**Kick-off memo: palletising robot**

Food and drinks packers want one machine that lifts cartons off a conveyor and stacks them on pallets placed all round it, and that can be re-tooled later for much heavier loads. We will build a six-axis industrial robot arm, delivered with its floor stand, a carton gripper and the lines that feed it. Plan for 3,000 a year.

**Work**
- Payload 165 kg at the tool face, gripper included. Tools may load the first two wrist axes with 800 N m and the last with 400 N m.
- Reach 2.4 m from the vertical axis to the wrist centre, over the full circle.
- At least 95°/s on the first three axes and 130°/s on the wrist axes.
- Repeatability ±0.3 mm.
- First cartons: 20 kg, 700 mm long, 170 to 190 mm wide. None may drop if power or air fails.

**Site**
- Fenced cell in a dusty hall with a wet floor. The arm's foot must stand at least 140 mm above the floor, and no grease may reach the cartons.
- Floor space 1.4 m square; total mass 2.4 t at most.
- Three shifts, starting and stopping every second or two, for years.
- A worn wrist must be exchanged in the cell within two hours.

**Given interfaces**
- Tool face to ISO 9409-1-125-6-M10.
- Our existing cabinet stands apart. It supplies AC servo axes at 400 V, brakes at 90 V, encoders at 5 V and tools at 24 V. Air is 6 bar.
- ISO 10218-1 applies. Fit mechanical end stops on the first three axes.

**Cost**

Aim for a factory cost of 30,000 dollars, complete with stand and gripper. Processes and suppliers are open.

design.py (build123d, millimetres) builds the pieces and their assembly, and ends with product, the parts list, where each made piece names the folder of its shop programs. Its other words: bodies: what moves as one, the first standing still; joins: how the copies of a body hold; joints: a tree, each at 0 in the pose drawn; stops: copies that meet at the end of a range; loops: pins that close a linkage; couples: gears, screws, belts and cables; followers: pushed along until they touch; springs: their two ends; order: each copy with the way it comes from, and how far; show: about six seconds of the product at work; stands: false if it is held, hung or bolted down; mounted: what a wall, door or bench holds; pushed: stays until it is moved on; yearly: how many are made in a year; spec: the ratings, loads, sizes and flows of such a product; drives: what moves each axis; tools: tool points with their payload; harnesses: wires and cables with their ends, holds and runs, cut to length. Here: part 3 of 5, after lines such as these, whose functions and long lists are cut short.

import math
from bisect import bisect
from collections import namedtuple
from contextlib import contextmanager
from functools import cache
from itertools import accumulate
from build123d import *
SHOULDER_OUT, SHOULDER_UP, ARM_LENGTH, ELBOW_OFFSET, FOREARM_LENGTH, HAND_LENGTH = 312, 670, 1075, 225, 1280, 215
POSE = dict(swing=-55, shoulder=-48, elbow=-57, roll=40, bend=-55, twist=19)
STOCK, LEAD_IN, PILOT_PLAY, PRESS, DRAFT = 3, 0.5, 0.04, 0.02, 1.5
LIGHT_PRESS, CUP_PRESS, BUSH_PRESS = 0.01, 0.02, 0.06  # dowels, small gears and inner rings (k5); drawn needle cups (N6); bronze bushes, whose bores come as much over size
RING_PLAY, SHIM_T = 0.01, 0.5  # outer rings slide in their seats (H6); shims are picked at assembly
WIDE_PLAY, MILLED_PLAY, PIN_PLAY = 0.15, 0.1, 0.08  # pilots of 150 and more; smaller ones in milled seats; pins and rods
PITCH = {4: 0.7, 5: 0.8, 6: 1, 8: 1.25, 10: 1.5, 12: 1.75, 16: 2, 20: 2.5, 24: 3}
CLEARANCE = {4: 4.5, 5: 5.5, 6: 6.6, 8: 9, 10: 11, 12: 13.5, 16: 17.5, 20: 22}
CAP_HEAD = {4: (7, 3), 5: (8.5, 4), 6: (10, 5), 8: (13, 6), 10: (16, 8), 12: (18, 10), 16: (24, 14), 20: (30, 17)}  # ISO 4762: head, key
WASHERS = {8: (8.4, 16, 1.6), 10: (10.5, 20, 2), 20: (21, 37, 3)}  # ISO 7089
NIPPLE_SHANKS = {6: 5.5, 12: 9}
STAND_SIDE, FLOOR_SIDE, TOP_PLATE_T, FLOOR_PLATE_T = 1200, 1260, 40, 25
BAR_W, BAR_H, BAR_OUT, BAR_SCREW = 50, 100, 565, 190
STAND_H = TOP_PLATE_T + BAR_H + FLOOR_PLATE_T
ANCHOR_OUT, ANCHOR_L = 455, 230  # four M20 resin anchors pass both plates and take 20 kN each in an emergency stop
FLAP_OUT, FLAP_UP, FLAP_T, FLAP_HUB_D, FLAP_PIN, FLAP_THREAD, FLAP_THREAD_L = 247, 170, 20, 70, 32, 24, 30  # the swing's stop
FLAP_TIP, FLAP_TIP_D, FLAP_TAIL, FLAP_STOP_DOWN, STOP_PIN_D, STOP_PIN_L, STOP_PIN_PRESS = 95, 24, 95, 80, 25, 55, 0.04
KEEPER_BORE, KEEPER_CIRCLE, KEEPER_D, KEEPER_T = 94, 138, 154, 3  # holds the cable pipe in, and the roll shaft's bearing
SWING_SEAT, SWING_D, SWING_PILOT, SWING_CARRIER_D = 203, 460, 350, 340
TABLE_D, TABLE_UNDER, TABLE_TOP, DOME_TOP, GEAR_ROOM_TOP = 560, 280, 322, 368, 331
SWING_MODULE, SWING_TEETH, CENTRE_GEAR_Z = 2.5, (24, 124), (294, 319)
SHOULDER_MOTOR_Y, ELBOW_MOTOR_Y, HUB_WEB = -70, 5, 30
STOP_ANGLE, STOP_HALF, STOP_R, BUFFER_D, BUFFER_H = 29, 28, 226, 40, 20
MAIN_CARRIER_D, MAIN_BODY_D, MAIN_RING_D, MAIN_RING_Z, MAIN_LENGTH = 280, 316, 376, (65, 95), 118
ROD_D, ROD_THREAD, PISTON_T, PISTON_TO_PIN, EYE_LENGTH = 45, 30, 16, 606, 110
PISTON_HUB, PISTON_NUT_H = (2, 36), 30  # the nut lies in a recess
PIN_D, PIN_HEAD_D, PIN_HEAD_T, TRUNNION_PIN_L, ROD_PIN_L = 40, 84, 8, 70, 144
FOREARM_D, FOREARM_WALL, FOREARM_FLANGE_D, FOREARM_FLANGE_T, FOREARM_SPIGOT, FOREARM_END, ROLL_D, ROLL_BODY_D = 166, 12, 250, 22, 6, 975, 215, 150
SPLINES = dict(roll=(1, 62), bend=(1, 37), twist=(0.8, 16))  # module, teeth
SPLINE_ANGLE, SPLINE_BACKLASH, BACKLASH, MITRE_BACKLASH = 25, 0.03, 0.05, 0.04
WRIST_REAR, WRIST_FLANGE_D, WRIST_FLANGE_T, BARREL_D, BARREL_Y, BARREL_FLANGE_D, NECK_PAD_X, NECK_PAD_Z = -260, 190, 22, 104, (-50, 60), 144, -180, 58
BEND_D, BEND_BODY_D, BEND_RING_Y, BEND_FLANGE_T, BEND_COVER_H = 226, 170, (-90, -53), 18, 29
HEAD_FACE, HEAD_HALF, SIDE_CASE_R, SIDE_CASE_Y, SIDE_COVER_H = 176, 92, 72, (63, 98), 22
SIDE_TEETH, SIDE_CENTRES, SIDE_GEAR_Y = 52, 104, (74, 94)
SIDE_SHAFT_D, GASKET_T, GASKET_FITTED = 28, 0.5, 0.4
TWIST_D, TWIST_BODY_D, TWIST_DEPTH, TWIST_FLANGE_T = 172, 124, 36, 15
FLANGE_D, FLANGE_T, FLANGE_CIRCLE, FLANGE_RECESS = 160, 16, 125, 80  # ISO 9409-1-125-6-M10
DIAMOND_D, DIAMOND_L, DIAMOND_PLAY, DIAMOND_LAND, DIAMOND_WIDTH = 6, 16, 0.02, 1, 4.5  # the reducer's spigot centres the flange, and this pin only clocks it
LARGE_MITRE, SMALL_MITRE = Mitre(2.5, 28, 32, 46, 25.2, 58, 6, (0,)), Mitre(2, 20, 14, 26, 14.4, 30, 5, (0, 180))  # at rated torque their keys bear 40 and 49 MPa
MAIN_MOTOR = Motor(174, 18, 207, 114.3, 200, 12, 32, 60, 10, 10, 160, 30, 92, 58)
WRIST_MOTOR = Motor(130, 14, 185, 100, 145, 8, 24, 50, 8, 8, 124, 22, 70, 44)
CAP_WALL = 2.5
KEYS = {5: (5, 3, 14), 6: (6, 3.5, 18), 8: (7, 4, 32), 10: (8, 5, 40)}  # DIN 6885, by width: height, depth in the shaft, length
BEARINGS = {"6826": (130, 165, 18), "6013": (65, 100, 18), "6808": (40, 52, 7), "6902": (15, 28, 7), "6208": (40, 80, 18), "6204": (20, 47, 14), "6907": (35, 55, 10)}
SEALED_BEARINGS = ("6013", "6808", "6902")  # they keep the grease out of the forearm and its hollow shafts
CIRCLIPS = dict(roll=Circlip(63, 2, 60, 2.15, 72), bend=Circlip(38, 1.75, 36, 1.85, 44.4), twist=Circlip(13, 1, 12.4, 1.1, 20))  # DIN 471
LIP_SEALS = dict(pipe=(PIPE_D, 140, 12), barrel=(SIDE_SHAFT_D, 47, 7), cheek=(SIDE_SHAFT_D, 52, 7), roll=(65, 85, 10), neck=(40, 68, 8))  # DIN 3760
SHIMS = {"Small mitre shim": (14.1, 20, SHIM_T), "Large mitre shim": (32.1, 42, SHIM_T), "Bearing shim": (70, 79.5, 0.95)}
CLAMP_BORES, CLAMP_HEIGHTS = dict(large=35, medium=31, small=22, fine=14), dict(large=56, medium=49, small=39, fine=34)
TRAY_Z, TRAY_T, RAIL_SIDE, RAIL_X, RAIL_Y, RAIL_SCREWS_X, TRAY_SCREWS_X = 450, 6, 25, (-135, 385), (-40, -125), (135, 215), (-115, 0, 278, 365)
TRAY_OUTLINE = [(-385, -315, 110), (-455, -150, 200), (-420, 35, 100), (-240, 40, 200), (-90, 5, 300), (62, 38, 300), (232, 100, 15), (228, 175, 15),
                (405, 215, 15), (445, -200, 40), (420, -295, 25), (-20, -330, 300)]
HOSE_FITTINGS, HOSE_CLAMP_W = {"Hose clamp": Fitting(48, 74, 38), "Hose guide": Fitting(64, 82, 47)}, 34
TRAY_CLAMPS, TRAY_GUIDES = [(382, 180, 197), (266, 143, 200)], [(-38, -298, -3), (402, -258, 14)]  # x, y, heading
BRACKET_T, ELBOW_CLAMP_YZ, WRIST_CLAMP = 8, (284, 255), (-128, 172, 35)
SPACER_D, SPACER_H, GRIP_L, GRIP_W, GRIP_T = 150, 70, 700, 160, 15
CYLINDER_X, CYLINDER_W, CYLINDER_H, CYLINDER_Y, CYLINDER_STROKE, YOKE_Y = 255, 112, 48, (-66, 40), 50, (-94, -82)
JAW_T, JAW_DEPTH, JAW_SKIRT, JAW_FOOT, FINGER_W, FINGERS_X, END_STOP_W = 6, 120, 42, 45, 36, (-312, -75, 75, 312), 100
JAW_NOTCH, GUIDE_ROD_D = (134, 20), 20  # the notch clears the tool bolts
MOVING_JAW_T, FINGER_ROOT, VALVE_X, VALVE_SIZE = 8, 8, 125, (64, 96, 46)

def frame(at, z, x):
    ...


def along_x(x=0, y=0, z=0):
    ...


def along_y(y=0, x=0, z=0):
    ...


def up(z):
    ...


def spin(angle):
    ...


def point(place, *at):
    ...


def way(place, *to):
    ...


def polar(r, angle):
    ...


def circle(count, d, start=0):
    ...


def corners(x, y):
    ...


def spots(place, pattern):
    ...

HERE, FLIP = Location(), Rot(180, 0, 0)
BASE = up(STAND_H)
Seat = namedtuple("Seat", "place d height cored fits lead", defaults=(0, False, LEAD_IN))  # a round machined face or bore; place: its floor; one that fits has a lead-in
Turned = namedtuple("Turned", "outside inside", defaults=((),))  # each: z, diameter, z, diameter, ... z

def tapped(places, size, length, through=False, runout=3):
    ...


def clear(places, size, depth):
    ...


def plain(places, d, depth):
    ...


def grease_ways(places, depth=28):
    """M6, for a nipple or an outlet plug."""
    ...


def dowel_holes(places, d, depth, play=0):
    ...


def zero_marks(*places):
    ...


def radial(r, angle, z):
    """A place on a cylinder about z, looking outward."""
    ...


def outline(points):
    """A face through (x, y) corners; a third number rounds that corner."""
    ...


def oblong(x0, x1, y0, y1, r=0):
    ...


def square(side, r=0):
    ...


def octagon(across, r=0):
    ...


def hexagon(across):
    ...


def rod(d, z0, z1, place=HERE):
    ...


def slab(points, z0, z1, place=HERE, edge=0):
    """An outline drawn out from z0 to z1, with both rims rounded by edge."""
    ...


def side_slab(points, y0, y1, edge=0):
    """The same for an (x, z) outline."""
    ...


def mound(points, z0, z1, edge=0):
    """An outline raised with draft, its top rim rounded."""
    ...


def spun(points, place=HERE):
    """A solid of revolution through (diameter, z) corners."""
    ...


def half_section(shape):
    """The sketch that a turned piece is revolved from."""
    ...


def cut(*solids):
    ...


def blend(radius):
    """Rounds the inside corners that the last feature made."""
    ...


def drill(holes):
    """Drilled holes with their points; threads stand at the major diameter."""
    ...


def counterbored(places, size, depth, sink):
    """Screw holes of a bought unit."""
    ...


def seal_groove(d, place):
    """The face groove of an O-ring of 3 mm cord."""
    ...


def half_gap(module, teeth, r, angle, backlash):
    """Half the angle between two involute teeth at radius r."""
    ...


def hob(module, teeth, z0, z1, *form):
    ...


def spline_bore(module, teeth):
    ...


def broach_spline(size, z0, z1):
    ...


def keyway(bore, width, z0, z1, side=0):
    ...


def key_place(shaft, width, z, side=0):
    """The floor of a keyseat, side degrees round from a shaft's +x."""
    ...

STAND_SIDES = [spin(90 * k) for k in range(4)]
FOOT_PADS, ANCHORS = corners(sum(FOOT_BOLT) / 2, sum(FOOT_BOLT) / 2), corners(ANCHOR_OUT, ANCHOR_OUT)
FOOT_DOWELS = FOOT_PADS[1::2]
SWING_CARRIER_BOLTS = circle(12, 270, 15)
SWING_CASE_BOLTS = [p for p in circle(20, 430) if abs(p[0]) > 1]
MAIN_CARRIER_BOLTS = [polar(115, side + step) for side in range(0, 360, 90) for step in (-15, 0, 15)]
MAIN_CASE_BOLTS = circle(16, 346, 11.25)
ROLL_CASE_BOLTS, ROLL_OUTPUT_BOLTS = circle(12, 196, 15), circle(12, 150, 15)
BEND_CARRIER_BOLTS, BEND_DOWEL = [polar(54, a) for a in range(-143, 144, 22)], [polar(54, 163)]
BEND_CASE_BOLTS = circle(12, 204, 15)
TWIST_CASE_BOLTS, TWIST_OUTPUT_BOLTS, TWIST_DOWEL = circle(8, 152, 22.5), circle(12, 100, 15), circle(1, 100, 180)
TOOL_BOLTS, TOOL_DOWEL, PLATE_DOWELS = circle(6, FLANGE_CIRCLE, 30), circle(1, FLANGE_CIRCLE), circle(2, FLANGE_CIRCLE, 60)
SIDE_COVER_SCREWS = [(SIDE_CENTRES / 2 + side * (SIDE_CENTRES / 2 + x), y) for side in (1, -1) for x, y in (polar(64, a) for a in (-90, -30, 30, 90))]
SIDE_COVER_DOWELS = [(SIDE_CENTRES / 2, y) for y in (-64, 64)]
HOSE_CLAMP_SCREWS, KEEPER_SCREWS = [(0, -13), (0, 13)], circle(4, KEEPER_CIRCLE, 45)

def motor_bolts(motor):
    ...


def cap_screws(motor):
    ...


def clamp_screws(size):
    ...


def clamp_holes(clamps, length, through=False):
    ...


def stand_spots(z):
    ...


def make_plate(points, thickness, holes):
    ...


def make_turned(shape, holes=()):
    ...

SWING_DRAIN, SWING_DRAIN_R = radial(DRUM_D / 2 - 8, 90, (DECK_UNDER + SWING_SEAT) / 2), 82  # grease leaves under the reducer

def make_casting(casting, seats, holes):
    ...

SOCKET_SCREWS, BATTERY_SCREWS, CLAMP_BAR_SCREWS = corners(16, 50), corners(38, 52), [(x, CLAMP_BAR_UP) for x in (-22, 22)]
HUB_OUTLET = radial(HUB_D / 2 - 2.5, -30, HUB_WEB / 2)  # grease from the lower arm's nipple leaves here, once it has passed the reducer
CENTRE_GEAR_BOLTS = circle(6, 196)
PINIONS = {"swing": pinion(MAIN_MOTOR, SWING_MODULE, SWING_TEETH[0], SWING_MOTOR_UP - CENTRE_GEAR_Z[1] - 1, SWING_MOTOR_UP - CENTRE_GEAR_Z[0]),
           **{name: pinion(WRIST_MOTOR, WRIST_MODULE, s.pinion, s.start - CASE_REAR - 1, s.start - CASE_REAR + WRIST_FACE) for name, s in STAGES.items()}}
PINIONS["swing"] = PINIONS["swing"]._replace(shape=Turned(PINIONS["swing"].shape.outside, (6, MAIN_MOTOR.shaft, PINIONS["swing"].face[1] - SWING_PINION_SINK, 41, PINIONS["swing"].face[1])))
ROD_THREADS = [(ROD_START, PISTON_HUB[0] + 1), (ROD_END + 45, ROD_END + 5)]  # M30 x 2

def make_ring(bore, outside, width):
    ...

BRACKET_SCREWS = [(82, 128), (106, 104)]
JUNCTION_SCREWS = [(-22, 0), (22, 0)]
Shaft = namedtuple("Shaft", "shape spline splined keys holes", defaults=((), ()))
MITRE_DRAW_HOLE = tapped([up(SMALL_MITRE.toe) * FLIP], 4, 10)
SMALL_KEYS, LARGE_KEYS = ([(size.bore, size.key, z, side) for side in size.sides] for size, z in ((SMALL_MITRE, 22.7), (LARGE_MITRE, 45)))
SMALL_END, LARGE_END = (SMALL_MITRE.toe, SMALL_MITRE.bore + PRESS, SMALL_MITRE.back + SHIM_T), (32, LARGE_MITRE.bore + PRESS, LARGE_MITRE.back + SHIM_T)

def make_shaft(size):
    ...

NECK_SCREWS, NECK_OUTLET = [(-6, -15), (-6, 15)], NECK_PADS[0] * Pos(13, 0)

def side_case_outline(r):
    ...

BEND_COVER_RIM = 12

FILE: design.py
BEND_COVER_SEATS = [Seat(FLIP, BEND_D + 6, STOCK, BEND_BODY_D - 8), Seat(up(9) * FLIP, BEND_BODY_D, 9, BEND_BODY_D - 10, True),
                    *[Seat(p, 17, BEND_COVER_H - BEND_COVER_RIM) for p in spots(up(BEND_COVER_RIM), BEND_CASE_BOLTS)]]
BEND_COVER_HOLES = clear(spots(up(BEND_COVER_RIM), BEND_CASE_BOLTS), 8, BEND_COVER_RIM) + tapped([up(BEND_COVER_H)], 6, 9, True)


def bend_cover_casting():
    return spun([(BEND_BODY_D - 6, -STOCK), (BEND_D - 2, -STOCK), (BEND_D - 4, BEND_COVER_RIM + 2, 3), (208, BEND_COVER_RIM + 3, 2), (202, BEND_COVER_H, 7),
                 (0, BEND_COVER_H), (0, BEND_COVER_H - 9), (BEND_BODY_D - 8, BEND_COVER_H - 9, 5)])


def make_bend_cover():
    return make_casting(bend_cover_casting(), BEND_COVER_SEATS, BEND_COVER_HOLES)


SIDE_COVER_RIM = 10
SIDE_NIPPLE, SIDE_OUTLET = (Pos(SIDE_CENTRES / 2, y, SIDE_COVER_H) for y in (30, -30))  # one on each side of the mesh
SIDE_COVER_SEATS = [*[s for x in (0, SIDE_CENTRES) for s in (Seat(Pos(x, 0) * FLIP, 2 * SIDE_CASE_R + 40, STOCK),)],
                    *[s for x in (0, SIDE_CENTRES) for s in (Seat(Pos(x, 0, 11.7) * FLIP, 55 + RING_PLAY, 11.7, 0, True), Seat(Pos(x, 0, 13.7) * FLIP, 47, 2))],
                    *[Seat(p, 13, STOCK) for p in spots(up(SIDE_COVER_RIM), SIDE_COVER_SCREWS)]]
SIDE_COVER_HOLES = [*clear(spots(up(SIDE_COVER_RIM), SIDE_COVER_SCREWS), 6, SIDE_COVER_RIM), *grease_ways([SIDE_NIPPLE, SIDE_OUTLET], SIDE_COVER_H),
                    *dowel_holes(spots(FLIP, SIDE_COVER_DOWELS), 6, 8, 0.03)]


def side_cover_casting():
    with BuildPart() as cover:
        add(mound(side_case_outline(SIDE_CASE_R), -STOCK, SIDE_COVER_RIM + 2, 2))
        add(mound(side_case_outline(SIDE_CASE_R - 20), SIDE_COVER_RIM, SIDE_COVER_H, 7))
        blend(2.5)
    return cover.part


def make_side_cover():
    return make_casting(side_cover_casting(), SIDE_COVER_SEATS, SIDE_COVER_HOLES)


GASKET_OUTLINES = side_case_outline(SIDE_CASE_R), side_case_outline(SIDE_CASE_R - 15)
GASKET_HOLES = SIDE_COVER_SCREWS + SIDE_COVER_DOWELS

def make_side_gasket():
    with BuildPart() as gasket:
        with BuildSketch():
            add(outline(GASKET_OUTLINES[0]))
            add(outline(GASKET_OUTLINES[1]), mode=Mode.SUBTRACT)
            with Locations(GASKET_HOLES):
                Circle(CLEARANCE[6] / 2, mode=Mode.SUBTRACT)
        extrude(amount=GASKET_T)
    return gasket.part


TOOL_FLANGE = Turned((-FLANGE_T, FLANGE_D, 0), (-FLANGE_T, FLANGE_RECESS, 0))
TOOL_FLANGE_SEATS = [Seat(p, 14, 9) for p in spots(up(-9), TWIST_OUTPUT_BOLTS)]
TOOL_FLANGE_HOLES = [*clear(spots(up(-9), TWIST_OUTPUT_BOLTS), 8, FLANGE_T - 9), *tapped(spots(HERE, TOOL_BOLTS), 10, FLANGE_T, True),
                     *dowel_holes(spots(HERE, TOOL_DOWEL), 10, FLANGE_T + 2), *dowel_holes(spots(HERE, TWIST_DOWEL), DIAMOND_D, FLANGE_T + 2)]
TOOL_FLANGE_MARK = zero_marks(radial(FLANGE_D / 2, 180, 5 - FLANGE_T))


def make_tool_flange():
    return make_casting(make_turned(TOOL_FLANGE), TOOL_FLANGE_SEATS, TOOL_FLANGE_HOLES + TOOL_FLANGE_MARK)


# ================================================================ encoder caps
def cap_form(motor, inset):
    """A cap's outside, or with its wall as inset the room inside it; the screws sit in wells."""
    with BuildPart() as form:
        add(mound(octagon(motor.cap - 2 * inset, 22 - inset), 0, motor.cap_rim - inset, 5 - inset))
        add(spun([(0, 5), (motor.cap_dome - 2 * inset, 5), (motor.cap_dome - 8 - 2 * inset, motor.cap_h - inset, 8 - inset), (0, motor.cap_h - inset)]))
        cut(*[spun([(0, CAP_WALL - inset), (10 + 2 * inset, CAP_WALL - inset), (12 + 2 * inset, motor.cap_rim), (0, motor.cap_rim)], p) for p in spots(HERE, cap_screws(motor))])
    return form.part


def make_cap(motor):
    with BuildPart() as cap:
        add(cap_form(motor, 0))
        cut(cap_form(motor, CAP_WALL))
        with Locations(cap_screws(motor)):
            Hole(CLEARANCE[5] / 2)
    return cap.part


def make_large_cap():
    return make_cap(MAIN_MOTOR)


def make_small_cap():
    return make_cap(WRIST_MOTOR)


# ================================================================ hose tray and brackets
TRAY_SCREWS = [(x, y) for y in RAIL_Y for x in TRAY_SCREWS_X]
TRAY_FITTINGS = [Pos(x, y, TRAY_T) * spin(heading) for x, y, heading in TRAY_CLAMPS + TRAY_GUIDES]
UNDER_TRAY = dict(tray=(Pos(-175, -20) * FLIP, "small"), feed=(Pos(345, 45) * spin(72) * FLIP, "fine"))  # cable clamps
TRAY_THREADS = clamp_holes(UNDER_TRAY, TRAY_T, True)
TRAY_HOLES = clear(spots(up(TRAY_T), TRAY_SCREWS), 8, TRAY_T) + clear([p for f in TRAY_FITTINGS for p in spots(f, HOSE_CLAMP_SCREWS)], 6, TRAY_T)
RAIL_SEATS_SUNK = [Seat(Pos(x, 0, RAIL_SIDE - 9), 15, 9) for x in RAIL_SCREWS_X]
RAIL_HOLES = clear([s.place for s in RAIL_SEATS_SUNK], 8, RAIL_SIDE - 9) + tapped([Pos(x, 0, RAIL_SIDE) for x in TRAY_SCREWS_X], 8, RAIL_SIDE, True)
BRACKET_CLAMP = Pos(ELBOW_CLAMP_YZ[0], ELBOW_CLAMP_YZ[1] - ELBOW_OFFSET) * spin(90) * FLIP
CABLE_BRACKET = [(58, 126, 6), (108, 78, 10), (200, 66, 30), (246, 10, 8), (322, 10, 8), (322, 52, 8), (220, 128, 40), (76, 146, 6)]
CABLE_BRACKET_HOLES = tapped(spots(BRACKET_CLAMP, clamp_screws("medium")), 6, BRACKET_T, True)
HOSE_BRACKET = [(-206, -28, 6), (-166, -28, 6), (-166, 132, 12), (-112, 134, 8), (-92, 166, 8), (-128, 212, 8), (-206, 160, 30)]
WRIST_HOSE_CLAMP = Pos(*WRIST_CLAMP[:2], BRACKET_T) * spin(WRIST_CLAMP[2])
HOSE_BRACKET_HOLES = clear(spots(WRIST_HOSE_CLAMP, HOSE_CLAMP_SCREWS), 6, BRACKET_T)


def make_hose_tray():
    return make_plate(TRAY_OUTLINE, TRAY_T, TRAY_HOLES + TRAY_THREADS)


def make_tray_rail():
    return make_casting(slab(oblong(*RAIL_X, -RAIL_SIDE / 2, RAIL_SIDE / 2), 0, RAIL_SIDE), RAIL_SEATS_SUNK, RAIL_HOLES)


def make_cable_bracket():
    return make_plate(CABLE_BRACKET, BRACKET_T, CABLE_BRACKET_HOLES + clear(spots(up(BRACKET_T), BRACKET_SCREWS), 8, BRACKET_T))


def make_hose_bracket():
    return make_plate(HOSE_BRACKET, BRACKET_T, clear(spots(Pos(NECK_PAD_X, 0, BRACKET_T), NECK_SCREWS), 8, BRACKET_T) + HOSE_BRACKET_HOLES)


# ================================================================ gripper
GRIP_SPACER = Turned((-6, FLANGE_RECESS - PILOT_PLAY, 0, SPACER_D - 2, SPACER_H), (-6, 50, SPACER_H))
GRIP_SPACER_HOLES = [*clear(spots(FLIP, TOOL_BOLTS), 10, SPACER_H), *dowel_holes(spots(FLIP, TOOL_DOWEL), 10, 14, 0.03), *dowel_holes(spots(up(SPACER_H), PLATE_DOWELS), 10, 14)]
CYLINDER_SCREWS, YOKE_SCREWS, VALVE_SCREWS = [(x, y - 13) for x, y in corners(20, 36)], corners(47, 14), [(0, -38), (0, 38)]
# Angles under the plate: the leg's inner face stands on y = 0 and the foot lies toward -y.
FIXED_JAW, END_STOP = Pos(0, GRIP_W / 2, GRIP_T), Pos(-GRIP_L / 2, -22, GRIP_T) * spin(90)
FIXED_JAW_SCREWS, END_STOP_SCREWS = [(x, -28) for x in (-310, -170, -90, 90, 170, 310)], [(-30, -28), (30, -28)]
GRIP_CLAMPS = dict(gripper=(Pos(125, 58) * spin(90) * FLIP, "fine"))
GRIP_PLATE_HOLES = [*tapped(spots(FIXED_JAW, FIXED_JAW_SCREWS) + spots(END_STOP, END_STOP_SCREWS), 8, GRIP_T, True),
                    *tapped([p for side in (1, -1) for p in spots(Pos(side * CYLINDER_X, 0, GRIP_T), CYLINDER_SCREWS)], 6, GRIP_T, True),
                    *tapped(spots(Pos(-VALVE_X, 0, GRIP_T), VALVE_SCREWS), 6, GRIP_T, True), *clamp_holes(GRIP_CLAMPS, GRIP_T, True),
                    *clear(spots(up(GRIP_T), TOOL_BOLTS), 10, GRIP_T), *dowel_holes(spots(up(GRIP_T), PLATE_DOWELS), 10, GRIP_T + 2, 0.03)]
MOVING_JAW_L = CYLINDER_H / 2 + GRIP_T + JAW_DEPTH
PAD_SIZE, FINGER_PAD_SIZE, PAD_R, PAD_T = (100, 70), (FINGER_W - 2, 66), 6, 6


def make_gripper_spacer():
    return make_turned(GRIP_SPACER, GRIP_SPACER_HOLES)


def make_gripper_plate():
    return make_plate(oblong(-GRIP_L / 2, GRIP_L / 2, -GRIP_W / 2, GRIP_W / 2, 4), GRIP_T, GRIP_PLATE_HOLES)


def make_angle(width, screws, gaps=(), notch=None):
    """Sheet bent once, at an inner radius of its thickness."""
    with BuildPart() as angle:
        with BuildSketch(Plane.YZ):
            add(outline([(-JAW_FOOT, 0), (JAW_T, 0, 2 * JAW_T), (JAW_T, JAW_DEPTH), (0, JAW_DEPTH), (0, JAW_T, JAW_T), (-JAW_FOOT, JAW_T)]))
        extrude(amount=width / 2, both=True)
        for x0, x1 in gaps:
            cut(side_slab(oblong(x0, x1, JAW_SKIRT, JAW_DEPTH + 20, FINGER_ROOT), -1, JAW_T + 1))
        if notch:
            cut(side_slab(oblong(-notch[0] / 2, notch[0] / 2, -20, notch[1], 4), -JAW_FOOT, JAW_T + 1))
        drill(clear(spots(up(JAW_T), screws), 8, JAW_T))
    return angle.part


FIXED_JAW_L = 2 * FINGERS_X[-1] + FINGER_W
FINGER_GAPS = [(a + FINGER_W / 2, b - FINGER_W / 2) for a, b in zip(FINGERS_X, FINGERS_X[1:])]


def make_fixed_jaw():
    return make_angle(FIXED_JAW_L, FIXED_JAW_SCREWS, FINGER_GAPS, JAW_NOTCH)


def make_end_stop():
    return make_angle(END_STOP_W, END_STOP_SCREWS)


def make_moving_jaw():
    return make_plate(oblong(-CYLINDER_W / 2, CYLINDER_W / 2, -CYLINDER_H / 2, MOVING_JAW_L, 6), MOVING_JAW_T, clear(spots(up(MOVING_JAW_T), YOKE_SCREWS), 8, MOVING_JAW_T))


def make_pad(size):
    with BuildPart() as pad:
        with BuildSketch():
            RectangleRounded(*size, PAD_R)
        extrude(amount=PAD_T)
    return pad.part


def make_jaw_pad():
    return make_pad(PAD_SIZE)


def make_finger_pad():
    return make_pad(FINGER_PAD_SIZE)


# ================================================================ bought parts
def make_screw(size, length):
    head, key = CAP_HEAD[size]
    with BuildPart() as screw:
        add(spun([(0, -length), (size - 1.2, -length), (size, 0.6 - length), (size, 0), (head, 0), (head, 0.9 * size), (head - 0.2 * size, size), (0, size)]))
        cut(slab(hexagon(key), 0.45 * size, size))
    return screw.part


def make_set_screw(size):
    """As long as it is wide."""
    with BuildPart() as screw:
        add(spun([(0, -size), (size - 1.2, -size), (size, 0.6 - size), (size, 0), (0, 0)]))
        cut(slab(hexagon(size / 2), -0.4 * size, 0))
    return screw.part


def make_shoulder_screw():
    top = FLAP_T + 1
    with BuildPart() as screw:
        revolve(half_section(Turned((-FLAP_THREAD_L, FLAP_THREAD, 0, FLAP_PIN, top, 45, top + 16))), Axis.Z)
        cut(slab(hexagon(14), top + 6, top + 16))
    return screw.part


def make_diamond_pin():
    """A round shank, and a head that bears on two lands only, across x."""
    neck, head = DIAMOND_L / 2, DIAMOND_D - DIAMOND_PLAY
    side = [(DIAMOND_LAND / 2, -DIAMOND_D / 2), (DIAMOND_WIDTH / 2, 0), (DIAMOND_LAND / 2, DIAMOND_D / 2)]
    with BuildPart() as pin:
        revolve(half_section(Turned((0, DIAMOND_D + LIGHT_PRESS, neck, head, DIAMOND_L))), Axis.Z)
        chamfer(edges().group_by(Axis.Z)[-1], LEAD_IN)
        with BuildSketch(Plane.XY.offset(neck)):
            Circle(DIAMOND_D)
            Polygon(*side, *[(-x, -y) for x, y in side], align=None, mode=Mode.SUBTRACT)
        extrude(amount=neck, mode=Mode.SUBTRACT)
    return pin.part


def make_nut(size, across, height):
    with BuildPart() as nut:
        add(slab(hexagon(across), 0, height))
        Hole(size / 2)
    return nut.part


def make_key(width):
    with BuildPart() as key:
        with BuildSketch():
            SlotOverall(KEYS[width][2], width)
        extrude(amount=KEYS[width][0])
    return key.part


def make_bearing_ring(number, outer):
    """The inner ring carries the row of balls as a ridge"""
    bore, outside, width = BEARINGS[number]
    land, ridge, gap = bore + 0.3 * (outside - bore), bore + 0.7 * (outside - bore), 0.02 * outer
    race = [(land + 20 * gap, 0), (land + 20 * gap, width / 4 - gap), (ridge + 2 * gap, width / 4 - gap)]
    back = outside if outer else bore
    return spun([(back, 0, 0.6), *race, *[(d, width - z) for d, z in race[::-1]], (back, width, 0.6)])


def make_o_ring(bore):
    with BuildPart() as ring:
        Torus(bore / 2 + 1.5, 1.5)
    return ring.part


def make_lip_seal(name):
    """Open toward the grease at z = 0; lip and rim are drawn as they sit"""
    d, seat, width = LIP_SEALS[name]
    floor = 0.75 * width
    return spun([(seat + 0.08, 0), (seat + 0.08, width), (d + 3, width), (d - 0.04, width / 3), (d + 4, width / 6), (d + 8, floor), (seat - 6, floor), (seat - 6, 0)])


def make_nipple(size, across):
    with BuildPart() as nipple:
        add(spun([(0, -NIPPLE_SHANKS[size]), (size, -NIPPLE_SHANKS[size]), (size, 3), (4.5, 7), (6.5, 9, 1), (4, 12), (0, 12)]))
        add(slab(hexagon(across), 0, 3))
    return nipple.part


def make_buffer():
    return spun([(0, -15), (10, -15), (10, 0), (BUFFER_D, 0), (BUFFER_D - 4, BUFFER_H, 4), (0, BUFFER_H)])


def make_rod_eye():
    with BuildPart() as eye:
        add(rod(84, -20, 20, along_x()))
        add(rod(54, -24, 24, along_x()))
        add(rod(60, -EYE_LENGTH, -28) & slab(oblong(-23, 23, -31, 31), -EYE_LENGTH, -28))
        cut(rod(PIN_D, -30, 30, along_x()), rod(ROD_THREAD, -EYE_LENGTH, 52 - EYE_LENGTH))
    return eye.part


def motor_sockets(motor):
    """The mouths of the power and the encoder socket: straight out on main motors, angled to the rear on wrist motors."""
    if motor is MAIN_MOTOR:
        return [along_x(motor.side / 2 + 18, y, 30 - motor.length) for y in (-18, 20)]
    return [Pos(motor.side / 2 + 19, y, 22 - motor.length) * FLIP for y in (-15, 17)]


def make_motor_case(motor):
    """Flange, stator and the rear bell with the brake."""
    side, rear = motor.side, -motor.length
    with BuildPart() as case:
        add(slab(square(side, side / 6), -motor.flange, 0))
        add(spun([(0, 0), (motor.pilot - MILLED_PLAY, 0), (motor.pilot - MILLED_PLAY, 3), (motor.pilot - 2, 4), (0, 4)]))
        add(slab(octagon(side - 8, 6), rear + 60, -motor.flange))
        add(slab(octagon(side - 2, 8), rear, rear + 60, edge=2))
        for socket, d in zip(motor_sockets(motor), (27, 20)):
            add(rod(d, -24, 0, socket))
            if motor is WRIST_MOTOR:
                add(slab(oblong(-24, d / 2, -d / 2, d / 2, 3), -40, -14, socket))
        core = side / 2
        cut(spun([(0, 5), (motor.shaft + 8.06, 5), (motor.shaft + 8.06, -29.97), (core + 1, -29.97), (core + 1, rear + 64.97), (20.06, rear + 64.97), (20.06, rear), (0, rear)]))
        seal_groove(motor.pilot + 4, HERE)
        drill(clear(spots(HERE, motor_bolts(motor)), motor.bolt, motor.flange) + tapped(spots(up(rear) * FLIP, cap_screws(motor)), 5, 12))
    return case.part


def make_motor_rotor(motor):
    rear, shaft = -motor.length, motor.shaft
    with BuildPart() as rotor:
        revolve(half_section(Turned((rear - 12, 20, rear + 65, motor.side / 2, -30, shaft + 8, 6, shaft - PRESS, motor.reach))), Axis.Z)
        cut(key_place(shaft, motor.key, motor.reach / 2 + 3) * make_key(motor.key))
        drill(tapped([up(motor.reach)], motor.draw, 26))
    return rotor.part


def make_encoder(motor):
    return spun([(22, 0), (motor.cap_dome - 16, 0), (motor.cap_dome - 18, motor.cap_h - 10, 3), (0, motor.cap_h - 10), (0, 14), (22, 14)])


# Cycloidal reducers, each as case, carrier and input; discs, cranks and main bearings are inside and undrawn.
def make_reducer_part(profile, holes=(), sunk=None, groove=None):
    with BuildPart() as part:
        add(spun(profile))
        if holes:
            drill(holes)
        if sunk:
            counterbored(*sunk)
        if groove:
            seal_groove(*groove)
    return part.part


def stepped(*steps):
    """Sharp (diameter, z) corners of z, diameter, z, ... z."""
    return [(d, z) for k, d in enumerate(steps[1::2]) for z in steps[2 * k:2 * k + 3:2]]


def ring_profile(outside, inside):
    return stepped(*outside) + stepped(*inside)[::-1]


ROLL_OUTLET, TWIST_OUTLET = radial(ROLL_D / 2, -90, 11), radial(TWIST_D / 2, -90, 8)  # at the output end of each
UNIT_HOLES = {"Swing reducer carrier": tapped(spots(up(SWING_SEAT) * FLIP, SWING_CARRIER_BOLTS), 16, 28) + plain([Pos(0, SWING_DRAIN_R, SWING_SEAT) * FLIP], 10, 65),
              "Roll reducer case": grease_ways([ROLL_OUTLET], 23), "Twist reducer case": grease_ways([TWIST_OUTLET], 27),
              "Swing reducer input": tapped(spots(up(CENTRE_GEAR_Z[0]), CENTRE_GEAR_BOLTS), 8, 17),
              "Main reducer carrier": tapped(spots(FLIP, MAIN_CARRIER_BOLTS), 16, 28),
              "Roll reducer output": tapped(spots(up(45), ROLL_OUTPUT_BOLTS), 10, 20),
              "Twist reducer output": tapped(spots(up(23), TWIST_OUTPUT_BOLTS), 8, 19, True) + plain(spots(up(23), TWIST_DOWEL), 6, 9), "Twist reducer input": MITRE_DRAW_HOLE}


def make_swing_carrier():
    return make_reducer_part(ring_profile((SWING_SEAT, SWING_CARRIER_D - WIDE_PLAY, 230, 372, 255, 340, 268), (SWING_SEAT, 122, 225, 140, 240, 160, 250, 140, 268)),
                             UNIT_HOLES["Swing reducer carrier"], groove=(180, up(SWING_SEAT) * FLIP))


def make_swing_case():
    return make_reducer_part(ring_profile((212, SWING_D, TABLE_UNDER, SWING_PILOT - WIDE_PLAY, 286), (212, 341, 229.97, 372.06, 255.03, 341, 269, 226, 286)),
                             sunk=(spots(up(212) * FLIP, SWING_CASE_BOLTS), 12, 68, 38), groove=(370, up(TABLE_UNDER)))


def make_swing_input():
    top = CENTRE_GEAR_Z[0]
    return make_reducer_part(ring_profile((226, 139, 240.03, 159.94, 249.97, 139, 269, 224, top), (226, 122, top - 5, 150, top)), UNIT_HOLES["Swing reducer input"])


def make_main_carrier():
    return make_reducer_part(ring_profile((0, MAIN_CARRIER_D - WIDE_PLAY, 30, 296, 90, MAIN_CARRIER_D, 114), (0, 60, 114)), UNIT_HOLES["Main reducer carrier"], groove=(180, FLIP))


def make_main_case():
    """Its end plate has a collar over the input gear, and holes that let the grease in."""
    z0, z1 = MAIN_RING_Z
    lid, collar = MAIN_LENGTH - 3, INPUT_GEAR_END - HUB_WEB + 1
    cover = [(0, MAIN_LENGTH), (0, lid), (36, lid), (36, collar), (48, collar), (48, lid)]
    return make_reducer_part(stepped(8, MAIN_BODY_D, z0, MAIN_RING_D, z1, MAIN_BODY_D - WIDE_PLAY, MAIN_LENGTH) + cover + stepped(8, 281, 29.97, 296.06, 90.03, 281, lid)[::-1],
                             plain(spots(up(MAIN_LENGTH), circle(8, 250)), 28, 3),
                             sunk=(spots(up(z0) * FLIP, MAIN_CASE_BOLTS), 12, z1 - z0, 13), groove=(320, up(z1)))


INPUT_GEAR_END = 130


def make_input_gear():
    with BuildPart() as gear:
        revolve(half_section(Turned((6, 50, 70, 40, 105, 58, INPUT_GEAR_END), (6, MAIN_MOTOR.shaft, 62, 11, INPUT_GEAR_END))), Axis.Z)
        keyway(MAIN_MOTOR.shaft, MAIN_MOTOR.key, 6, 62)
        hob(2, 27, 105, INPUT_GEAR_END)
    return gear.part


def make_roll_case():
    return make_reducer_part(ring_profile((-45, ROLL_BODY_D - WIDE_PLAY, 0, ROLL_D, 30), (-45, 121, -30.03, 134.06, -9.97, 121, 9, 171, 30)), UNIT_HOLES["Roll reducer case"],
                             sunk=(spots(up(30), ROLL_CASE_BOLTS), 8, 30, 9), groove=(160, FLIP))


def make_roll_output():
    return make_reducer_part(ring_profile((-44, 120, -30, 134, -10, 120, 10, 170, 45, 80 - MILLED_PLAY, 50), (-44, 81, -35, 92, -25, 81, 6, 68, 50)),
                             UNIT_HOLES["Roll reducer output"], groove=(104, up(45)))


def make_roll_input():
    with BuildPart() as sleeve:
        add(spun(ring_profile((-50, 80, -34.97, 91.94, -25.03, 80, 5), (-50, spline_bore(*SPLINES["roll"]), -15, 54, 5))))
        broach_spline(SPLINES["roll"], -50, -15)
    return sleeve.part


def make_bend_carrier():
    return make_reducer_part(ring_profile((46, 82 - MILLED_PLAY, 50, 138, 70, 152, 100, 138, 118), (46, 52, 60, 41, 75, 50, 95, 41, 118)),
                             plain([p * FLIP for p in spots(up(50), BEND_DOWEL)], 6.03, 9),
                             sunk=(spots(up(118), BEND_CARRIER_BOLTS), 10, 68, 11), groove=(124, up(50) * FLIP))


def make_bend_case():
    """Its end plate guides the input shaft, and has holes through which the carrier is screwed on."""
    z0 = -BEND_RING_Y[0]
    z1, body = z0 + BEND_FLANGE_T, BEND_BODY_D - WIDE_PLAY
    return make_reducer_part(ring_profile((56, body, z0, BEND_D, z1, body, 116, 150, 122), (56, 139, 69.97, 152.06, 100.03, 139, 119, 40.2, 122)),
                             clear(spots(up(z1), BEND_CASE_BOLTS), 8, BEND_FLANGE_T) + plain(spots(up(122) * spin(-POSE["bend"]), BEND_CARRIER_BOLTS), 18, 3), groove=(180, up(z1)))


def make_bend_input():
    return make_shaft(Shaft(Turned((*LARGE_END, 40, 75.03, 49.94, 94.97, 40, 122)), None, [], LARGE_KEYS))


def make_twist_case():
    return make_reducer_part(ring_profile((-TWIST_DEPTH, TWIST_BODY_D - MILLED_PLAY, 0, TWIST_D, TWIST_FLANGE_T), (-TWIST_DEPTH, 101, -25.03, 112.06, -9.97, 101, 3, 119, TWIST_FLANGE_T)),
                             UNIT_HOLES["Twist reducer case"], sunk=(spots(up(TWIST_FLANGE_T), TWIST_CASE_BOLTS), 8, TWIST_FLANGE_T, 8), groove=(128, FLIP))


def make_twist_output():
    return make_reducer_part(ring_profile((-35, 100, -25, 112, -10, 100, 4, 118, 23, FLANGE_RECESS - PILOT_PLAY, 29), (-35, 21, -25, 30, -10, 21, 6, 0, 29)),
                             UNIT_HOLES["Twist reducer output"])


def make_twist_input():
    seat = HEAD_FACE - SIDE_CENTRES
    return make_shaft(Shaft(Turned((*SMALL_END, 20, seat - 24.97, 29.94, seat - 10.03, 20, seat + 5)), None, [], SMALL_KEYS, MITRE_DRAW_HOLE))


MITRE_WALL = (LARGE_MITRE.hub - LARGE_MITRE.bore) / 2
MITRE_SET_HOLE = tapped([along_y(LARGE_MITRE.hub / 2, 0, 42)], 6, MITRE_WALL, True)


def make_mitre(size):
    """A mitre gear with its apex at the origin and a gap on +x; the involute of its back cone in facets"""
    m, r = size.module, size.module * size.teeth / 2
    toe, lean = size.toe, m * math.sqrt(0.5)
    teeth, side = size.teeth * math.sqrt(2), []
    for rise in (-1.25, -0.5, 0, 0.5, 1):
        radius = m * (teeth / 2 + rise)
        side.append((rise, radius / m * math.radians(180 / teeth - half_gap(m, teeth, radius, 20, MITRE_BACKLASH))))
    tooth = [(rise, -w) for rise, w in side] + side[::-1]
    rays = [polar((r + rise * lean) / (r - rise * lean), 360 * (k + 0.5) / size.teeth + math.degrees(w * m / (r + rise * lean))) for k in range(size.teeth) for rise, w in tooth]
    heel = r + 1.25 * lean
    with BuildPart() as gear:
        add(Solid.make_loft([Wire.make_polygon([(x * z, y * z, z) for x, y in rays]) for z in (toe, heel)], True))
        add(spun([(0, 0), (2 * (r + lean), 0), (2 * (r + lean), r - lean), (2 * (r - 1.5 * lean), r + 1.5 * lean), (0, r + 1.5 * lean)]), mode=Mode.INTERSECT)
        add(rod(size.hub, r, size.back))
        cut(rod(size.bore, 0, size.back))
        for angle in size.sides:
            keyway(size.bore, size.key, 0, size.back, angle)
        if size is LARGE_MITRE:
            drill(MITRE_SET_HOLE)
    return gear.part


def make_cable_clamp(size):
    """Both halves of a block clamp, round the bundle along x."""
    bore, height = CLAMP_BORES[size], CLAMP_HEIGHTS[size]
    with BuildPart() as clamp:
        add(slab(oblong(-15, 15, -bore / 2 - 15, bore / 2 + 15, 5), 0, height))
        cut(rod(bore, -16, 16, along_x(0, 0, height / 2)))
        drill(clear(spots(up(height), clamp_screws(size)), 6, height))
    return clamp.part


HOSE_CLAMP_HOLES = tapped(spots(FLIP, HOSE_CLAMP_SCREWS), 6, 10.5)


def make_hose_fitting(name):
    (bore, d, height), half = HOSE_FITTINGS[name], HOSE_CLAMP_W / 2
    with BuildPart() as clamp:
        add(spun([(0, -half), (d, -half, 5), (d, half, 5), (0, half)], along_x(0, 0, height)))
        add(slab(oblong(-half + 4, half - 4, -22, 22, 4), 0, 22))
        add(slab(oblong(-9, 9, -d / 2 - 12, -d / 2 + 6, 4), height - 12, height + 16))  # latch
        cut(spun([(0, -half), (bore + 8, -half), (bore, -half + 8), (bore, half - 8), (bore + 8, half), (0, half)], along_x(0, 0, height)))
        drill(HOSE_CLAMP_HOLES)
    return clamp.part


def make_panel_socket():
    with BuildPart() as socket:
        add([slab(oblong(-22, 22, -56, 56, 4), 0, 5), slab(oblong(-20, 20, -44, 44, 4), 5, 28), slab(oblong(-17, 17, -42, 42, 3), -14, 0)])
        drill(clear(spots(up(5), SOCKET_SCREWS), 4, 5))
    return socket.part


def make_hood():
    with BuildPart() as hood:
        add(slab([(-46, 0, 4), (46, 0, 4), (46, 50, 14), (24, 76, 8), (-24, 76, 8), (-46, 50, 14)], -21, 21, along_x(), 3))
        add([slab(hexagon(36), 76, 88), rod(32, 88, 104)])
    return hood.part


def make_battery_box():
    with BuildPart() as box:
        add([slab(oblong(-44, 44, -58, 58, 5), 0, 5), mound(oblong(-40, 40, -44, 44, 8), 5, 72, 4), rod(18, -10, 0)])
        drill(clear(spots(up(5), BATTERY_SCREWS), 4, 5))
    return box.part


def make_bulkhead():
    with BuildPart() as fitting:
        add([rod(20, -16, 0), slab(hexagon(27), 0, 7), rod(21, 7, 24)])
    return fitting.part


def make_junction_box():
    with BuildPart() as box:
        add(slab(oblong(-40, 40, -34, 34, 14), 0, 48, edge=5))
        drill(clear(spots(up(48), JUNCTION_SCREWS), 6, 48))
    return box.part


def make_valve():
    length, width, height = VALVE_SIZE
    with BuildPart() as valve:
        add(slab(oblong(-length / 2, length / 2, -width / 2, width / 2, 4), 0, height - 18))
        add([slab(oblong(x - 13, x + 13, -30, 30, 3), height - 18, height) for x in (-15, 15)])
        drill(clear(spots(up(height - 18), VALVE_SCREWS), 6, height - 18))
    return valve.part


def make_cylinder_body():
    y0, y1 = CYLINDER_Y
    with BuildPart() as body:
        add(side_slab(oblong(-CYLINDER_W / 2, CYLINDER_W / 2, -CYLINDER_H / 2, CYLINDER_H / 2, 3), y0, y1))
        cut(*[side_slab(oblong(x - 3, x + 3, -CYLINDER_H / 2, -CYLINDER_H / 2 + 5), y0, y1) for x in (-46, -33, -7, 7, 33, 46)])  # switch slots
        cut(*[rod(GUIDE_ROD_D + 0.06, y0, y1, along_y(0, x)) for x in (-39, 39)], rod(12.06, y0, y0 + 20, along_y()), rod(32.06, y0 + 20, y0 + 32 + CYLINDER_STROKE, along_y()))
        drill(clear(spots(up(CYLINDER_H / 2), CYLINDER_SCREWS), 6, CYLINDER_H))
    return body.part


YOKE_FACE = frame((0, YOKE_Y[0], 0), (0, -1, 0), (1, 0, 0))
YOKE_HOLES = tapped(spots(YOKE_FACE, YOKE_SCREWS), 8, 12, True)


def make_cylinder_slide():
    piston = CYLINDER_Y[0] + 20 + CYLINDER_STROKE
    with BuildPart() as slide:
        add(side_slab(oblong(-CYLINDER_W / 2 + 1, CYLINDER_W / 2 - 1, -22, 22, 3), *YOKE_Y))
        drill(YOKE_HOLES)
        add([rod(GUIDE_ROD_D, YOKE_Y[1], CYLINDER_Y[1] - 2, along_y(0, x)) for x in (-39, 39)])
        add([rod(12, YOKE_Y[1], piston, along_y()), rod(32, piston, piston + 12, along_y())])
    return slide.part


def make_circlip(name):
    ring = CIRCLIPS[name]
    with BuildPart() as clip:
        add(make_ring(ring.groove, ring.outside, ring.thick))
        cut(slab(oblong(0, ring.outside, -1.5, 1.5), 0, ring.thick))
    return clip.part


# ================================================================ the list of pieces
YELLOW, GREY, BLACK, RED, DARK = "#e6cf12 paint", "#3b3f47 paint", "#1b1c20 paint", "#b5202a plastic", "blackened steel"
IRON, CAST_ALU, GEAR_STEEL, SHAFT_STEEL, MILD, ALU = "ductile iron", "aluminium A356", "case-hardening steel 16MnCr5", "alloy steel 42CrMo4", "mild steel S235", "aluminium 6061-T6"


def thread(d, pitch, start, end, male=False):
    return {"male": male, "d": d, "pitch": pitch, "from": start, "to": end}


def threads(holes):
    return [thread(h.tap, PITCH[h.tap], point(h.place), point(h.place, 0, 0, -h.thread)) for h in holes if h.tap]

def made(material, finish, *names):
    return {name: {"folder": name.lower().replace(" ", "_"), "material": material, "finish": finish} for name in names}


def bought(what, finish, material="steel", grams=None, tapped_holes=(), **more):
    return {"bought": what, "finish": finish, "material": material, **({"grams": grams} if grams else {}), **({"threads": threads(tapped_holes)} if tapped_holes else {}), **more}


def reducer(what, **grams):
    return {(name := key.replace("_", " ")): bought(what, DARK, grams=g, tapped_holes=UNIT_HOLES.get(name, ())) for key, g in grams.items()}


def servo(name, what, motor, case, rotor):
    return {f"{name} motor": bought(what, BLACK, grams=case, tapped_holes=tapped(spots(up(-motor.length) * FLIP, cap_screws(motor)), 5, 12)),
            f"{name} rotor": bought(what, "steel", grams=rotor, tapped_holes=tapped([up(motor.reach)], motor.draw, 26)),
            f"{name} encoder": bought(what, "black plastic", "PBT-GF30", 300)}


PIECES = {
    **made(MILD, "#8b8984 paint", "Floor plate", "Top plate"), **made(MILD, GREY, "Stand bar", "Connector panel"), **made("cast iron", GREY, "Base"),
    **made(IRON, YELLOW, "Turret", "Lower arm", "Balancer can", "Wrist body", "Wrist head"), **made(MILD, YELLOW, "Arm cover"),
    **made(CAST_ALU, YELLOW, "Elbow housing", "Forearm", "Bend cover", "Side cover", "Balancer lid"), **made("PA6-GF30", RED, "Large cap", "Small cap"),
    **made(GEAR_STEEL, "steel", "Centre gear", "Swing pinion", "Roll pinion", "Bend pinion", "Twist pinion", "Roll gear", "Bend gear", "Twist gear", "Side gear", "Twist stub", "Side shaft"),
    **made(SHAFT_STEEL, "steel", "Roll shaft", "Bend shaft", "Twist shaft", "Bend stub", "Bend sleeve", "Twist sleeve"),
    **made(SHAFT_STEEL, DARK, "Trunnion pin", "Crank pin", "Tool flange"), **made(SHAFT_STEEL, "chrome", "Balancer rod"), **made("steel C45", DARK, "Piston", "Cable pipe"),
    **made("spring steel", DARK, "Outer spring", "Middle spring", "Inner spring"), **made(MILD, DARK, "Keeper ring", "Guide tube"), **made("aluminium 5052-H32", "#33353e paint", "Hose tray"),
    **made(MILD, BLACK, "Cable bracket", "Hose bracket", "Fixed jaw", "End stop", "Neck cover"), **made("rubber NBR", "black rubber", "Jaw pad", "Finger pad", "Side gasket"),
    **made("structural steel S355", BLACK, "Stop flap"), **made("stainless steel 304", "steel", "Zero pointer"), **made("PA6", "black plastic", "Pipe liner"),
    **made(ALU, "aluminium", "Tray rail", "Clamp bar", "Gripper plate", "Moving jaw"), **made(ALU, BLACK, "Gripper spacer"),
    **servo("Main", "AC servo motor 400 V 5.5 kW, 30 N m, 100 N m peak, 4000 rpm, with 90 V brake and absolute encoder", MAIN_MOTOR, 21000, 6500),
    **servo("Wrist", "AC servo motor 400 V 2.5 kW, 12 N m, 46 N m peak, 4000 rpm, with 90 V brake and absolute encoder", WRIST_MOTOR, 10000, 3000),
    **reducer("hollow cycloidal reducer 3136 N m, ratio 35.61, with main bearings and seal", Swing_reducer_case=40000, Swing_reducer_carrier=35000, Swing_reducer_input=5000),
    **reducer("cycloidal reducer 4410 N m, ratio 192.4, with main bearings, seal and input gear", Main_reducer_case=19000, Main_reducer_carrier=46000, Input_gear=1300),
    **reducer("hollow cycloidal reducer 1200 N m, ratio 41, with main bearings and seal", Roll_reducer_case=5500, Roll_reducer_output=7500, Roll_reducer_input=900),
    **reducer("cycloidal reducer 1200 N m, ratio 81, with main bearings, seal and input shaft", Bend_reducer_case=5000, Bend_reducer_carrier=7000, Bend_reducer_input=800),
    **reducer("cycloidal reducer 600 N m, ratio 81, with main bearings, seal and input shaft", Twist_reducer_case=2500, Twist_reducer_output=4000, Twist_reducer_input=170),
    **{f"Bearing {n} {ring}": bought(f"deep groove ball bearing {n}{' 2RS' * (n in SEALED_BEARINGS)} C3, {d} x {o} x {w}", "steel") for n, (d, o, w) in BEARINGS.items() for ring in ("inner", "outer")},
    "Large mitre gear": bought("hardened and ground mitre gear, module 2.5, 28 teeth", "steel", tapped_holes=MITRE_SET_HOLE),
    "Small mitre gear": bought("hardened and ground mitre gear, module 2, 20 teeth", "steel"),
    "Front needle bearing": bought("drawn cup needle bearing HK1412", "steel"), "Rear needle bearing": bought("drawn cup needle bearing HK1514 RS", "steel"),
    "Thrust bearing": bought("needle thrust bearing AXK 1427 with two AS washers, 14 x 27 x 4", "steel"), "Earth lock washer": bought("toothed lock washer DIN 6798 A 6.4", "zinc steel", "spring steel"),
    "Rod bush": bought("self-lubricating flanged bronze bush with graphite plugs and wiper, 45 x 55 x 40", "bronze", "bronze"),
    "Trunnion bush": bought("flanged bronze bush with grease grooves, 40 x 48 x 20", "bronze", "bronze"),
    "Guide ring": bought("split piston guide ring of PTFE and bronze, strip 9.5 x 2.5", "brown plastic", "PTFE", flexible=True),
    **{name: bought(f"shim ring {bore:.0f} x {outside}, picked in steps of 0.02", "steel") for name, (bore, outside, _) in SHIMS.items()},
    "Rod eye": bought("rod end with spherical plain bearing, greased through its bore of 40, M30 x 2", DARK, threads=[thread(ROD_THREAD, 2, (0, 0, -EYE_LENGTH), (0, 0, 52 - EYE_LENGTH))]),
    "Piston nut": bought("all-metal lock nut DIN 980 M30 x 2", DARK, threads=[thread(ROD_THREAD, 2, (0, 0, 0), (0, 0, PISTON_NUT_H))]),
    **{f"Key {w}": bought(f"parallel key DIN 6885 A {w} x {h} x {length}", "steel") for w, (h, _, length) in KEYS.items()},
    **{f"{name.title()} circlip": bought(f"circlip DIN 471 {ring.size}x{ring.thick}", DARK, "spring steel", flexible=True) for name, ring in CIRCLIPS.items()},
    "Large end washer": bought("shaft end washer 10.5 x 40 x 4", DARK), "Small end washer": bought("shaft end washer 8.4 x 34 x 3", DARK),
    **{f"{name.title()} seal": bought(f"radial lip seal {d} x {seat} x {width}", "black rubber", "rubber NBR") for name, (d, seat, width) in LIP_SEALS.items()},
    "Dowel": {"bought": "ISO2338 10x24"}, "Small dowel": {"bought": "ISO2338 6x16"}, "Large dowel": bought("dowel pin 16 m6 x 40", "steel"),
    "Diamond pin": bought(f"diamond locating pin {DIAMOND_D} x {DIAMOND_L}, shank m6, head f7", "steel"),
    "Stop pin": bought(f"hardened dowel pin {STOP_PIN_D} x {STOP_PIN_L}, {STOP_PIN_PRESS} oversize", "steel"),
    "Flap screw": bought(f"shoulder screw {FLAP_PIN} x {FLAP_T + 1}, M{FLAP_THREAD}", DARK, threads=[thread(FLAP_THREAD, PITCH[FLAP_THREAD], (0, 0, 0), (0, 0, -FLAP_THREAD_L), True)]),
    **{f"Washer M{size}": {"bought": f"ISO7089 M{size}", "finish": DARK} for size in WASHERS},
    **{f"Set screw M{size}": {"bought": f"ISO4026 M{size}x{size}", "finish": DARK} for size in (6, 12, 16)},
    "Mitre washer": bought("shaft end washer 4.3 x 18 x 1.5", DARK), "Hub washer": bought("hardened washer 17 x 28 x 2.5", DARK),
    **{name: bought(f"grease nipple DIN 71412 A M{size}", "zinc steel", threads=[thread(size, PITCH[size], (0, 0, 0), (0, 0, -NIPPLE_SHANKS[size]), True)])
       for name, size in (("Grease nipple", 6), ("Pin nipple", 12))},
    "Buffer": bought(f"rubber buffer {BUFFER_D} x {BUFFER_H} with M10 stud", "black rubber", "rubber NBR", 60, threads=[thread(10, 1.5, (0, 0, 0), (0, 0, -15), True)]),
    "Anchor rod": {"bought": f"ROD M20x{ANCHOR_L}", "finish": DARK}, "Anchor nut": {"bought": "ISO4032 M20", "finish": DARK},
    **{f"{size.title()} cable clamp": bought(f"split block clamp for cables, bore {bore}", "black plastic", "PP") for size, bore in CLAMP_BORES.items()},
    "Hose clamp": bought("hinged conduit clamp, size 36, with brass thread inserts", "black plastic", "PA6", tapped_holes=HOSE_CLAMP_HOLES),
    "Hose guide": bought("hinged conduit guide, size 36, with brass thread inserts", "black plastic", "PA6", tapped_holes=HOSE_CLAMP_HOLES),
    **{name: bought("modular heavy-duty connector set, contacts to 35 A 500 V: bulkhead housing and lever-latched hood", "aluminium", "aluminium", grams)
       for name, grams in (("Panel socket", 320), ("Hood", 420))},
    "Battery box": bought("battery box with four 1.5 V D cells, a 0.5 A resettable fuse and a screw lid", "black plastic", "ABS", 720),
    "Tool socket": bought("M12 bulkhead socket, 8 pins, M20 x 1.5", "nickel", "brass", threads=[thread(20, 1.5, (0, 0, 0), (0, 0, -16), True)]),
    "Air union": bought("push-in bulkhead union from 8 to 6 mm hose, M20 x 1.5", "nickel", "brass", threads=[thread(20, 1.5, (0, 0, 0), (0, 0, -16), True)]),
    "Panel nut": bought("lock nut M20 x 1.5", "nickel", "brass", threads=[thread(20, 1.5, (0, 0, 0), (0, 0, 6))]),
    "Junction box": bought("tool junction box with M12 sockets and air union", "black plastic", "PA6-GF30", 350),
    "Valve block": bought("valve terminal, two 5/2 valves 24 V 1 W with spring return, check valve, silencer, pressure switch and two inputs", "#4a3430 plastic", "aluminium", 520),
    "Cylinder body": bought("guided pneumatic cylinder 32 x 50, 6 bar, with reed switch", "aluminium", "aluminium", 1300),
    "Cylinder slide": bought("guided pneumatic cylinder 32 x 50, 6 bar, with reed switch", "steel", "steel", 850, YOKE_HOLES),
}
PIECES["Balancer rod"]["threads"] = [thread(ROD_THREAD, 2, (0, 0, a), (0, 0, b), True) for a, b in ROD_THREADS]

# ================================================================ placing, in the order of assembly
# Screws are of class 12.9, on washers of 300 HV where they load aluminium. They and the rod eye are set with thread locker, grease plugs with thread sealant; neither is listed as a join
PLACES, BODIES, JOINS, ORDER, GRIPS = {}, {"base": []}, [], [], {}
benches = [ORDER]


def place(piece, body, at):
    PLACES.setdefault(piece, []).append(at)
    BODIES.setdefault(body, []).append(copy := f"{piece}-{len(PLACES[piece])}")
    return copy


def bring(copies, side, travel):
    """A step of the order: the copies come in against the z of side."""
    benches[-1].append({"put": list(copies), "from": way(side), "travel": travel})


def fit(piece, body, at, side=None, travel=150, **joined):
    copy = place(piece, body, at)
    bring([copy], side or at, travel)
    JOINS.extend([copy, other, how] for how, other in joined.items())
    return copy


def fit_all(piece, body, places, travel, beside=0):
    """Where something hangs over a ring of them, each comes from beside it."""
    if not beside:
        return bring([place(piece, body, at) for at in places], places[0], travel)
    middle = sum((point(at) for at in places), Vector()) / len(places)
    for at in places:
        lead_in(place(piece, body, at), way(at) * travel, (point(at) - middle).normalized() * beside)


def lead_in(copy, *moves):
    """A step of several moves, from the copy's place outward."""
    benches[-1].append({"put": [copy], "path": moves})


def screw(size, length, body, places, finish=DARK, beside=0):
    PIECES.setdefault(name := f"Screw M{size}x{length}", {"bought": f"ISO4762 M{size}x{length}", "finish": finish})
    fit_all(name, body, places, length + 5, beside)


def washered(size, length, body, places, beside=0):
    fit_all(f"Washer M{size}", body, places, length + 5, beside)
    screw(size, length, body, [at * up(WASHERS[size][2]) for at in places], beside=beside)


def o_ring(bore, body, face):
    PIECES[name := f"O ring {bore:.0f}"] = bought(f"O-ring {bore:.0f} x 3 NBR", "black rubber", "rubber NBR")
    fit(name, body, face * up(-0.9))


def lip_seal(name, body, at, side, housing):
    fit(f"{name.title()} seal", body, at, side, press=housing)


def keeper(body, at):
    fit("Keeper ring", body, at)
    screw(6, 12, body, spots(at * up(KEEPER_T), KEEPER_SCREWS))


def outlet_plug(body, at):
    """It is taken out while grease is pumped in."""
    fit("Set screw M6", body, at, travel=12)


def hub_plug(body, motor):
    fit("Set screw M12", body, motor * HUB_OUTLET * up(-15), travel=30)


def bearing(number, at, side, shaft, housing, travel=150):
    """shaft: the body and the copy that the inner ring is pressed on; housing: the body that the outer ring slides into."""
    rings = [place(f"Bearing {number} {ring}", body, at) for ring, body in (("inner", shaft[0]), ("outer", housing))]
    JOINS.append([rings[0], shaft[1], "press"])
    bring(rings, side, travel)


def key(body, shaft, at, d, width, z, side=0, free_end=1):
    copy = place(f"Key {width}", body, at * key_place(d, width, z, side))
    JOINS.append([copy, shaft, "press"])  # a P9 keyseat grips its key; both are drawn at the nominal width
    lead_in(copy, way(at * spin(side), KEYS[width][1] + 0.5, 0, 0), way(at, 0, 0, 60 * free_end))


def cable_clamp(name, size, body, at, reach=11):
    height = CLAMP_HEIGHTS[size]
    GRIPS[name] = {"by": fit(f"{size.title()} cable clamp", body, at, travel=40), "at": point(at, 0, 0, height / 2), "along": way(at, 1, 0, 0)}
    screw(6, 5 * round((height + reach) / 5), body, spots(at * up(height), clamp_screws(size)))


def cable_clamps(clamps, body, piece_at, reach=11):
    for name, (at, size) in clamps.items():
        cable_clamp(name, size, body, piece_at * at, reach)


@contextmanager
def bench(name, side, travel):
    """What is placed inside is built aside, and then brought in as one."""
    benches.append([])
    yield
    steps = benches.pop()
    benches[-1].append({"group": name, "steps": steps})
    bring([f"@{name}"], side, travel)


MOTORS = {}


def fit_motor(axis, motor, body, at, sockets, phase=0):
    """A servo with its cap and gear; at: its seat, z along the shaft; sockets, phase: how case and rotor are turned."""
    kind, rotor_body, case_at, rotor_at = "Main" if motor is MAIN_MOTOR else "Wrist", f"{axis} rotor", at * spin(sockets), at * spin(phase)
    rear = case_at * up(-motor.length) * FLIP
    with bench(f"{axis} motor", at * FLIP, 320):
        case, rotor = place(f"{kind} motor", body, case_at), place(f"{kind} rotor", rotor_body, rotor_at)
        bring([case, rotor, place(f"{kind} encoder", body, rear)], at, 50)
        fit("Large cap" if motor is MAIN_MOTOR else "Small cap", body, rear)
        screw(5, 12, body, spots(rear * up(CAP_WALL), cap_screws(motor)))
        o_ring(motor.pilot + 4, body, at)
        key(rotor_body, rotor, rotor_at, motor.shaft, motor.key, motor.reach / 2 + 3)
        if axis in PINIONS:
            gear, end = fit(f"{axis.title()} pinion", rotor_body, rotor_at), PINIONS[axis].shape.inside[2]
            fit("Large end washer" if motor is MAIN_MOTOR else "Small end washer", rotor_body, at * up(end))
            end += 4 if motor is MAIN_MOTOR else 3
        else:
            gear, end = fit("Input gear", rotor_body, rotor_at), INPUT_GEAR_END
        screw(motor.draw, 10 * round((end - motor.reach + 18) / 10), rotor_body, [at * up(end)])
    screw(motor.bolt, 35 if motor is MAIN_MOTOR else 25, body, spots(at * up(-motor.flange) * FLIP, motor_bolts(motor)))
    MOTORS[axis] = dict(case=case, rotor=rotor, gear=gear, at=at, body=body, sockets=[case_at * s for s in motor_sockets(motor)])


def meshed(toward, phase, teeth, mate):
    """How far a gear is turned to mesh with one that is turned by phase and sees it at the angle toward."""
    return toward + 180 + 180 / mate + (toward - phase) * teeth / mate


def assemble_stand():
    fit("Floor plate", "base", HERE)
    fit_all("Anchor rod", "base", spots(up(ANCHOR_L), ANCHORS), 60)
    fit_all("Stand bar", "base", [side * Pos(0, -BAR_OUT, FLOOR_PLATE_T) for side in STAND_SIDES], 100)
    plate = fit("Top plate", "base", up(STAND_H - TOP_PLATE_T))
    screw(16, 160, "base", stand_spots(STAND_H), "zinc steel")
    fit_all("Washer M20", "base", spots(BASE, ANCHORS), 80)
    fit_all("Anchor nut", "base", spots(BASE * up(WASHERS[20][2]), ANCHORS), 80)
    for at in spots(BASE * up(-24), FOOT_DOWELS):
        fit("Large dowel", "base", at, press=plate)
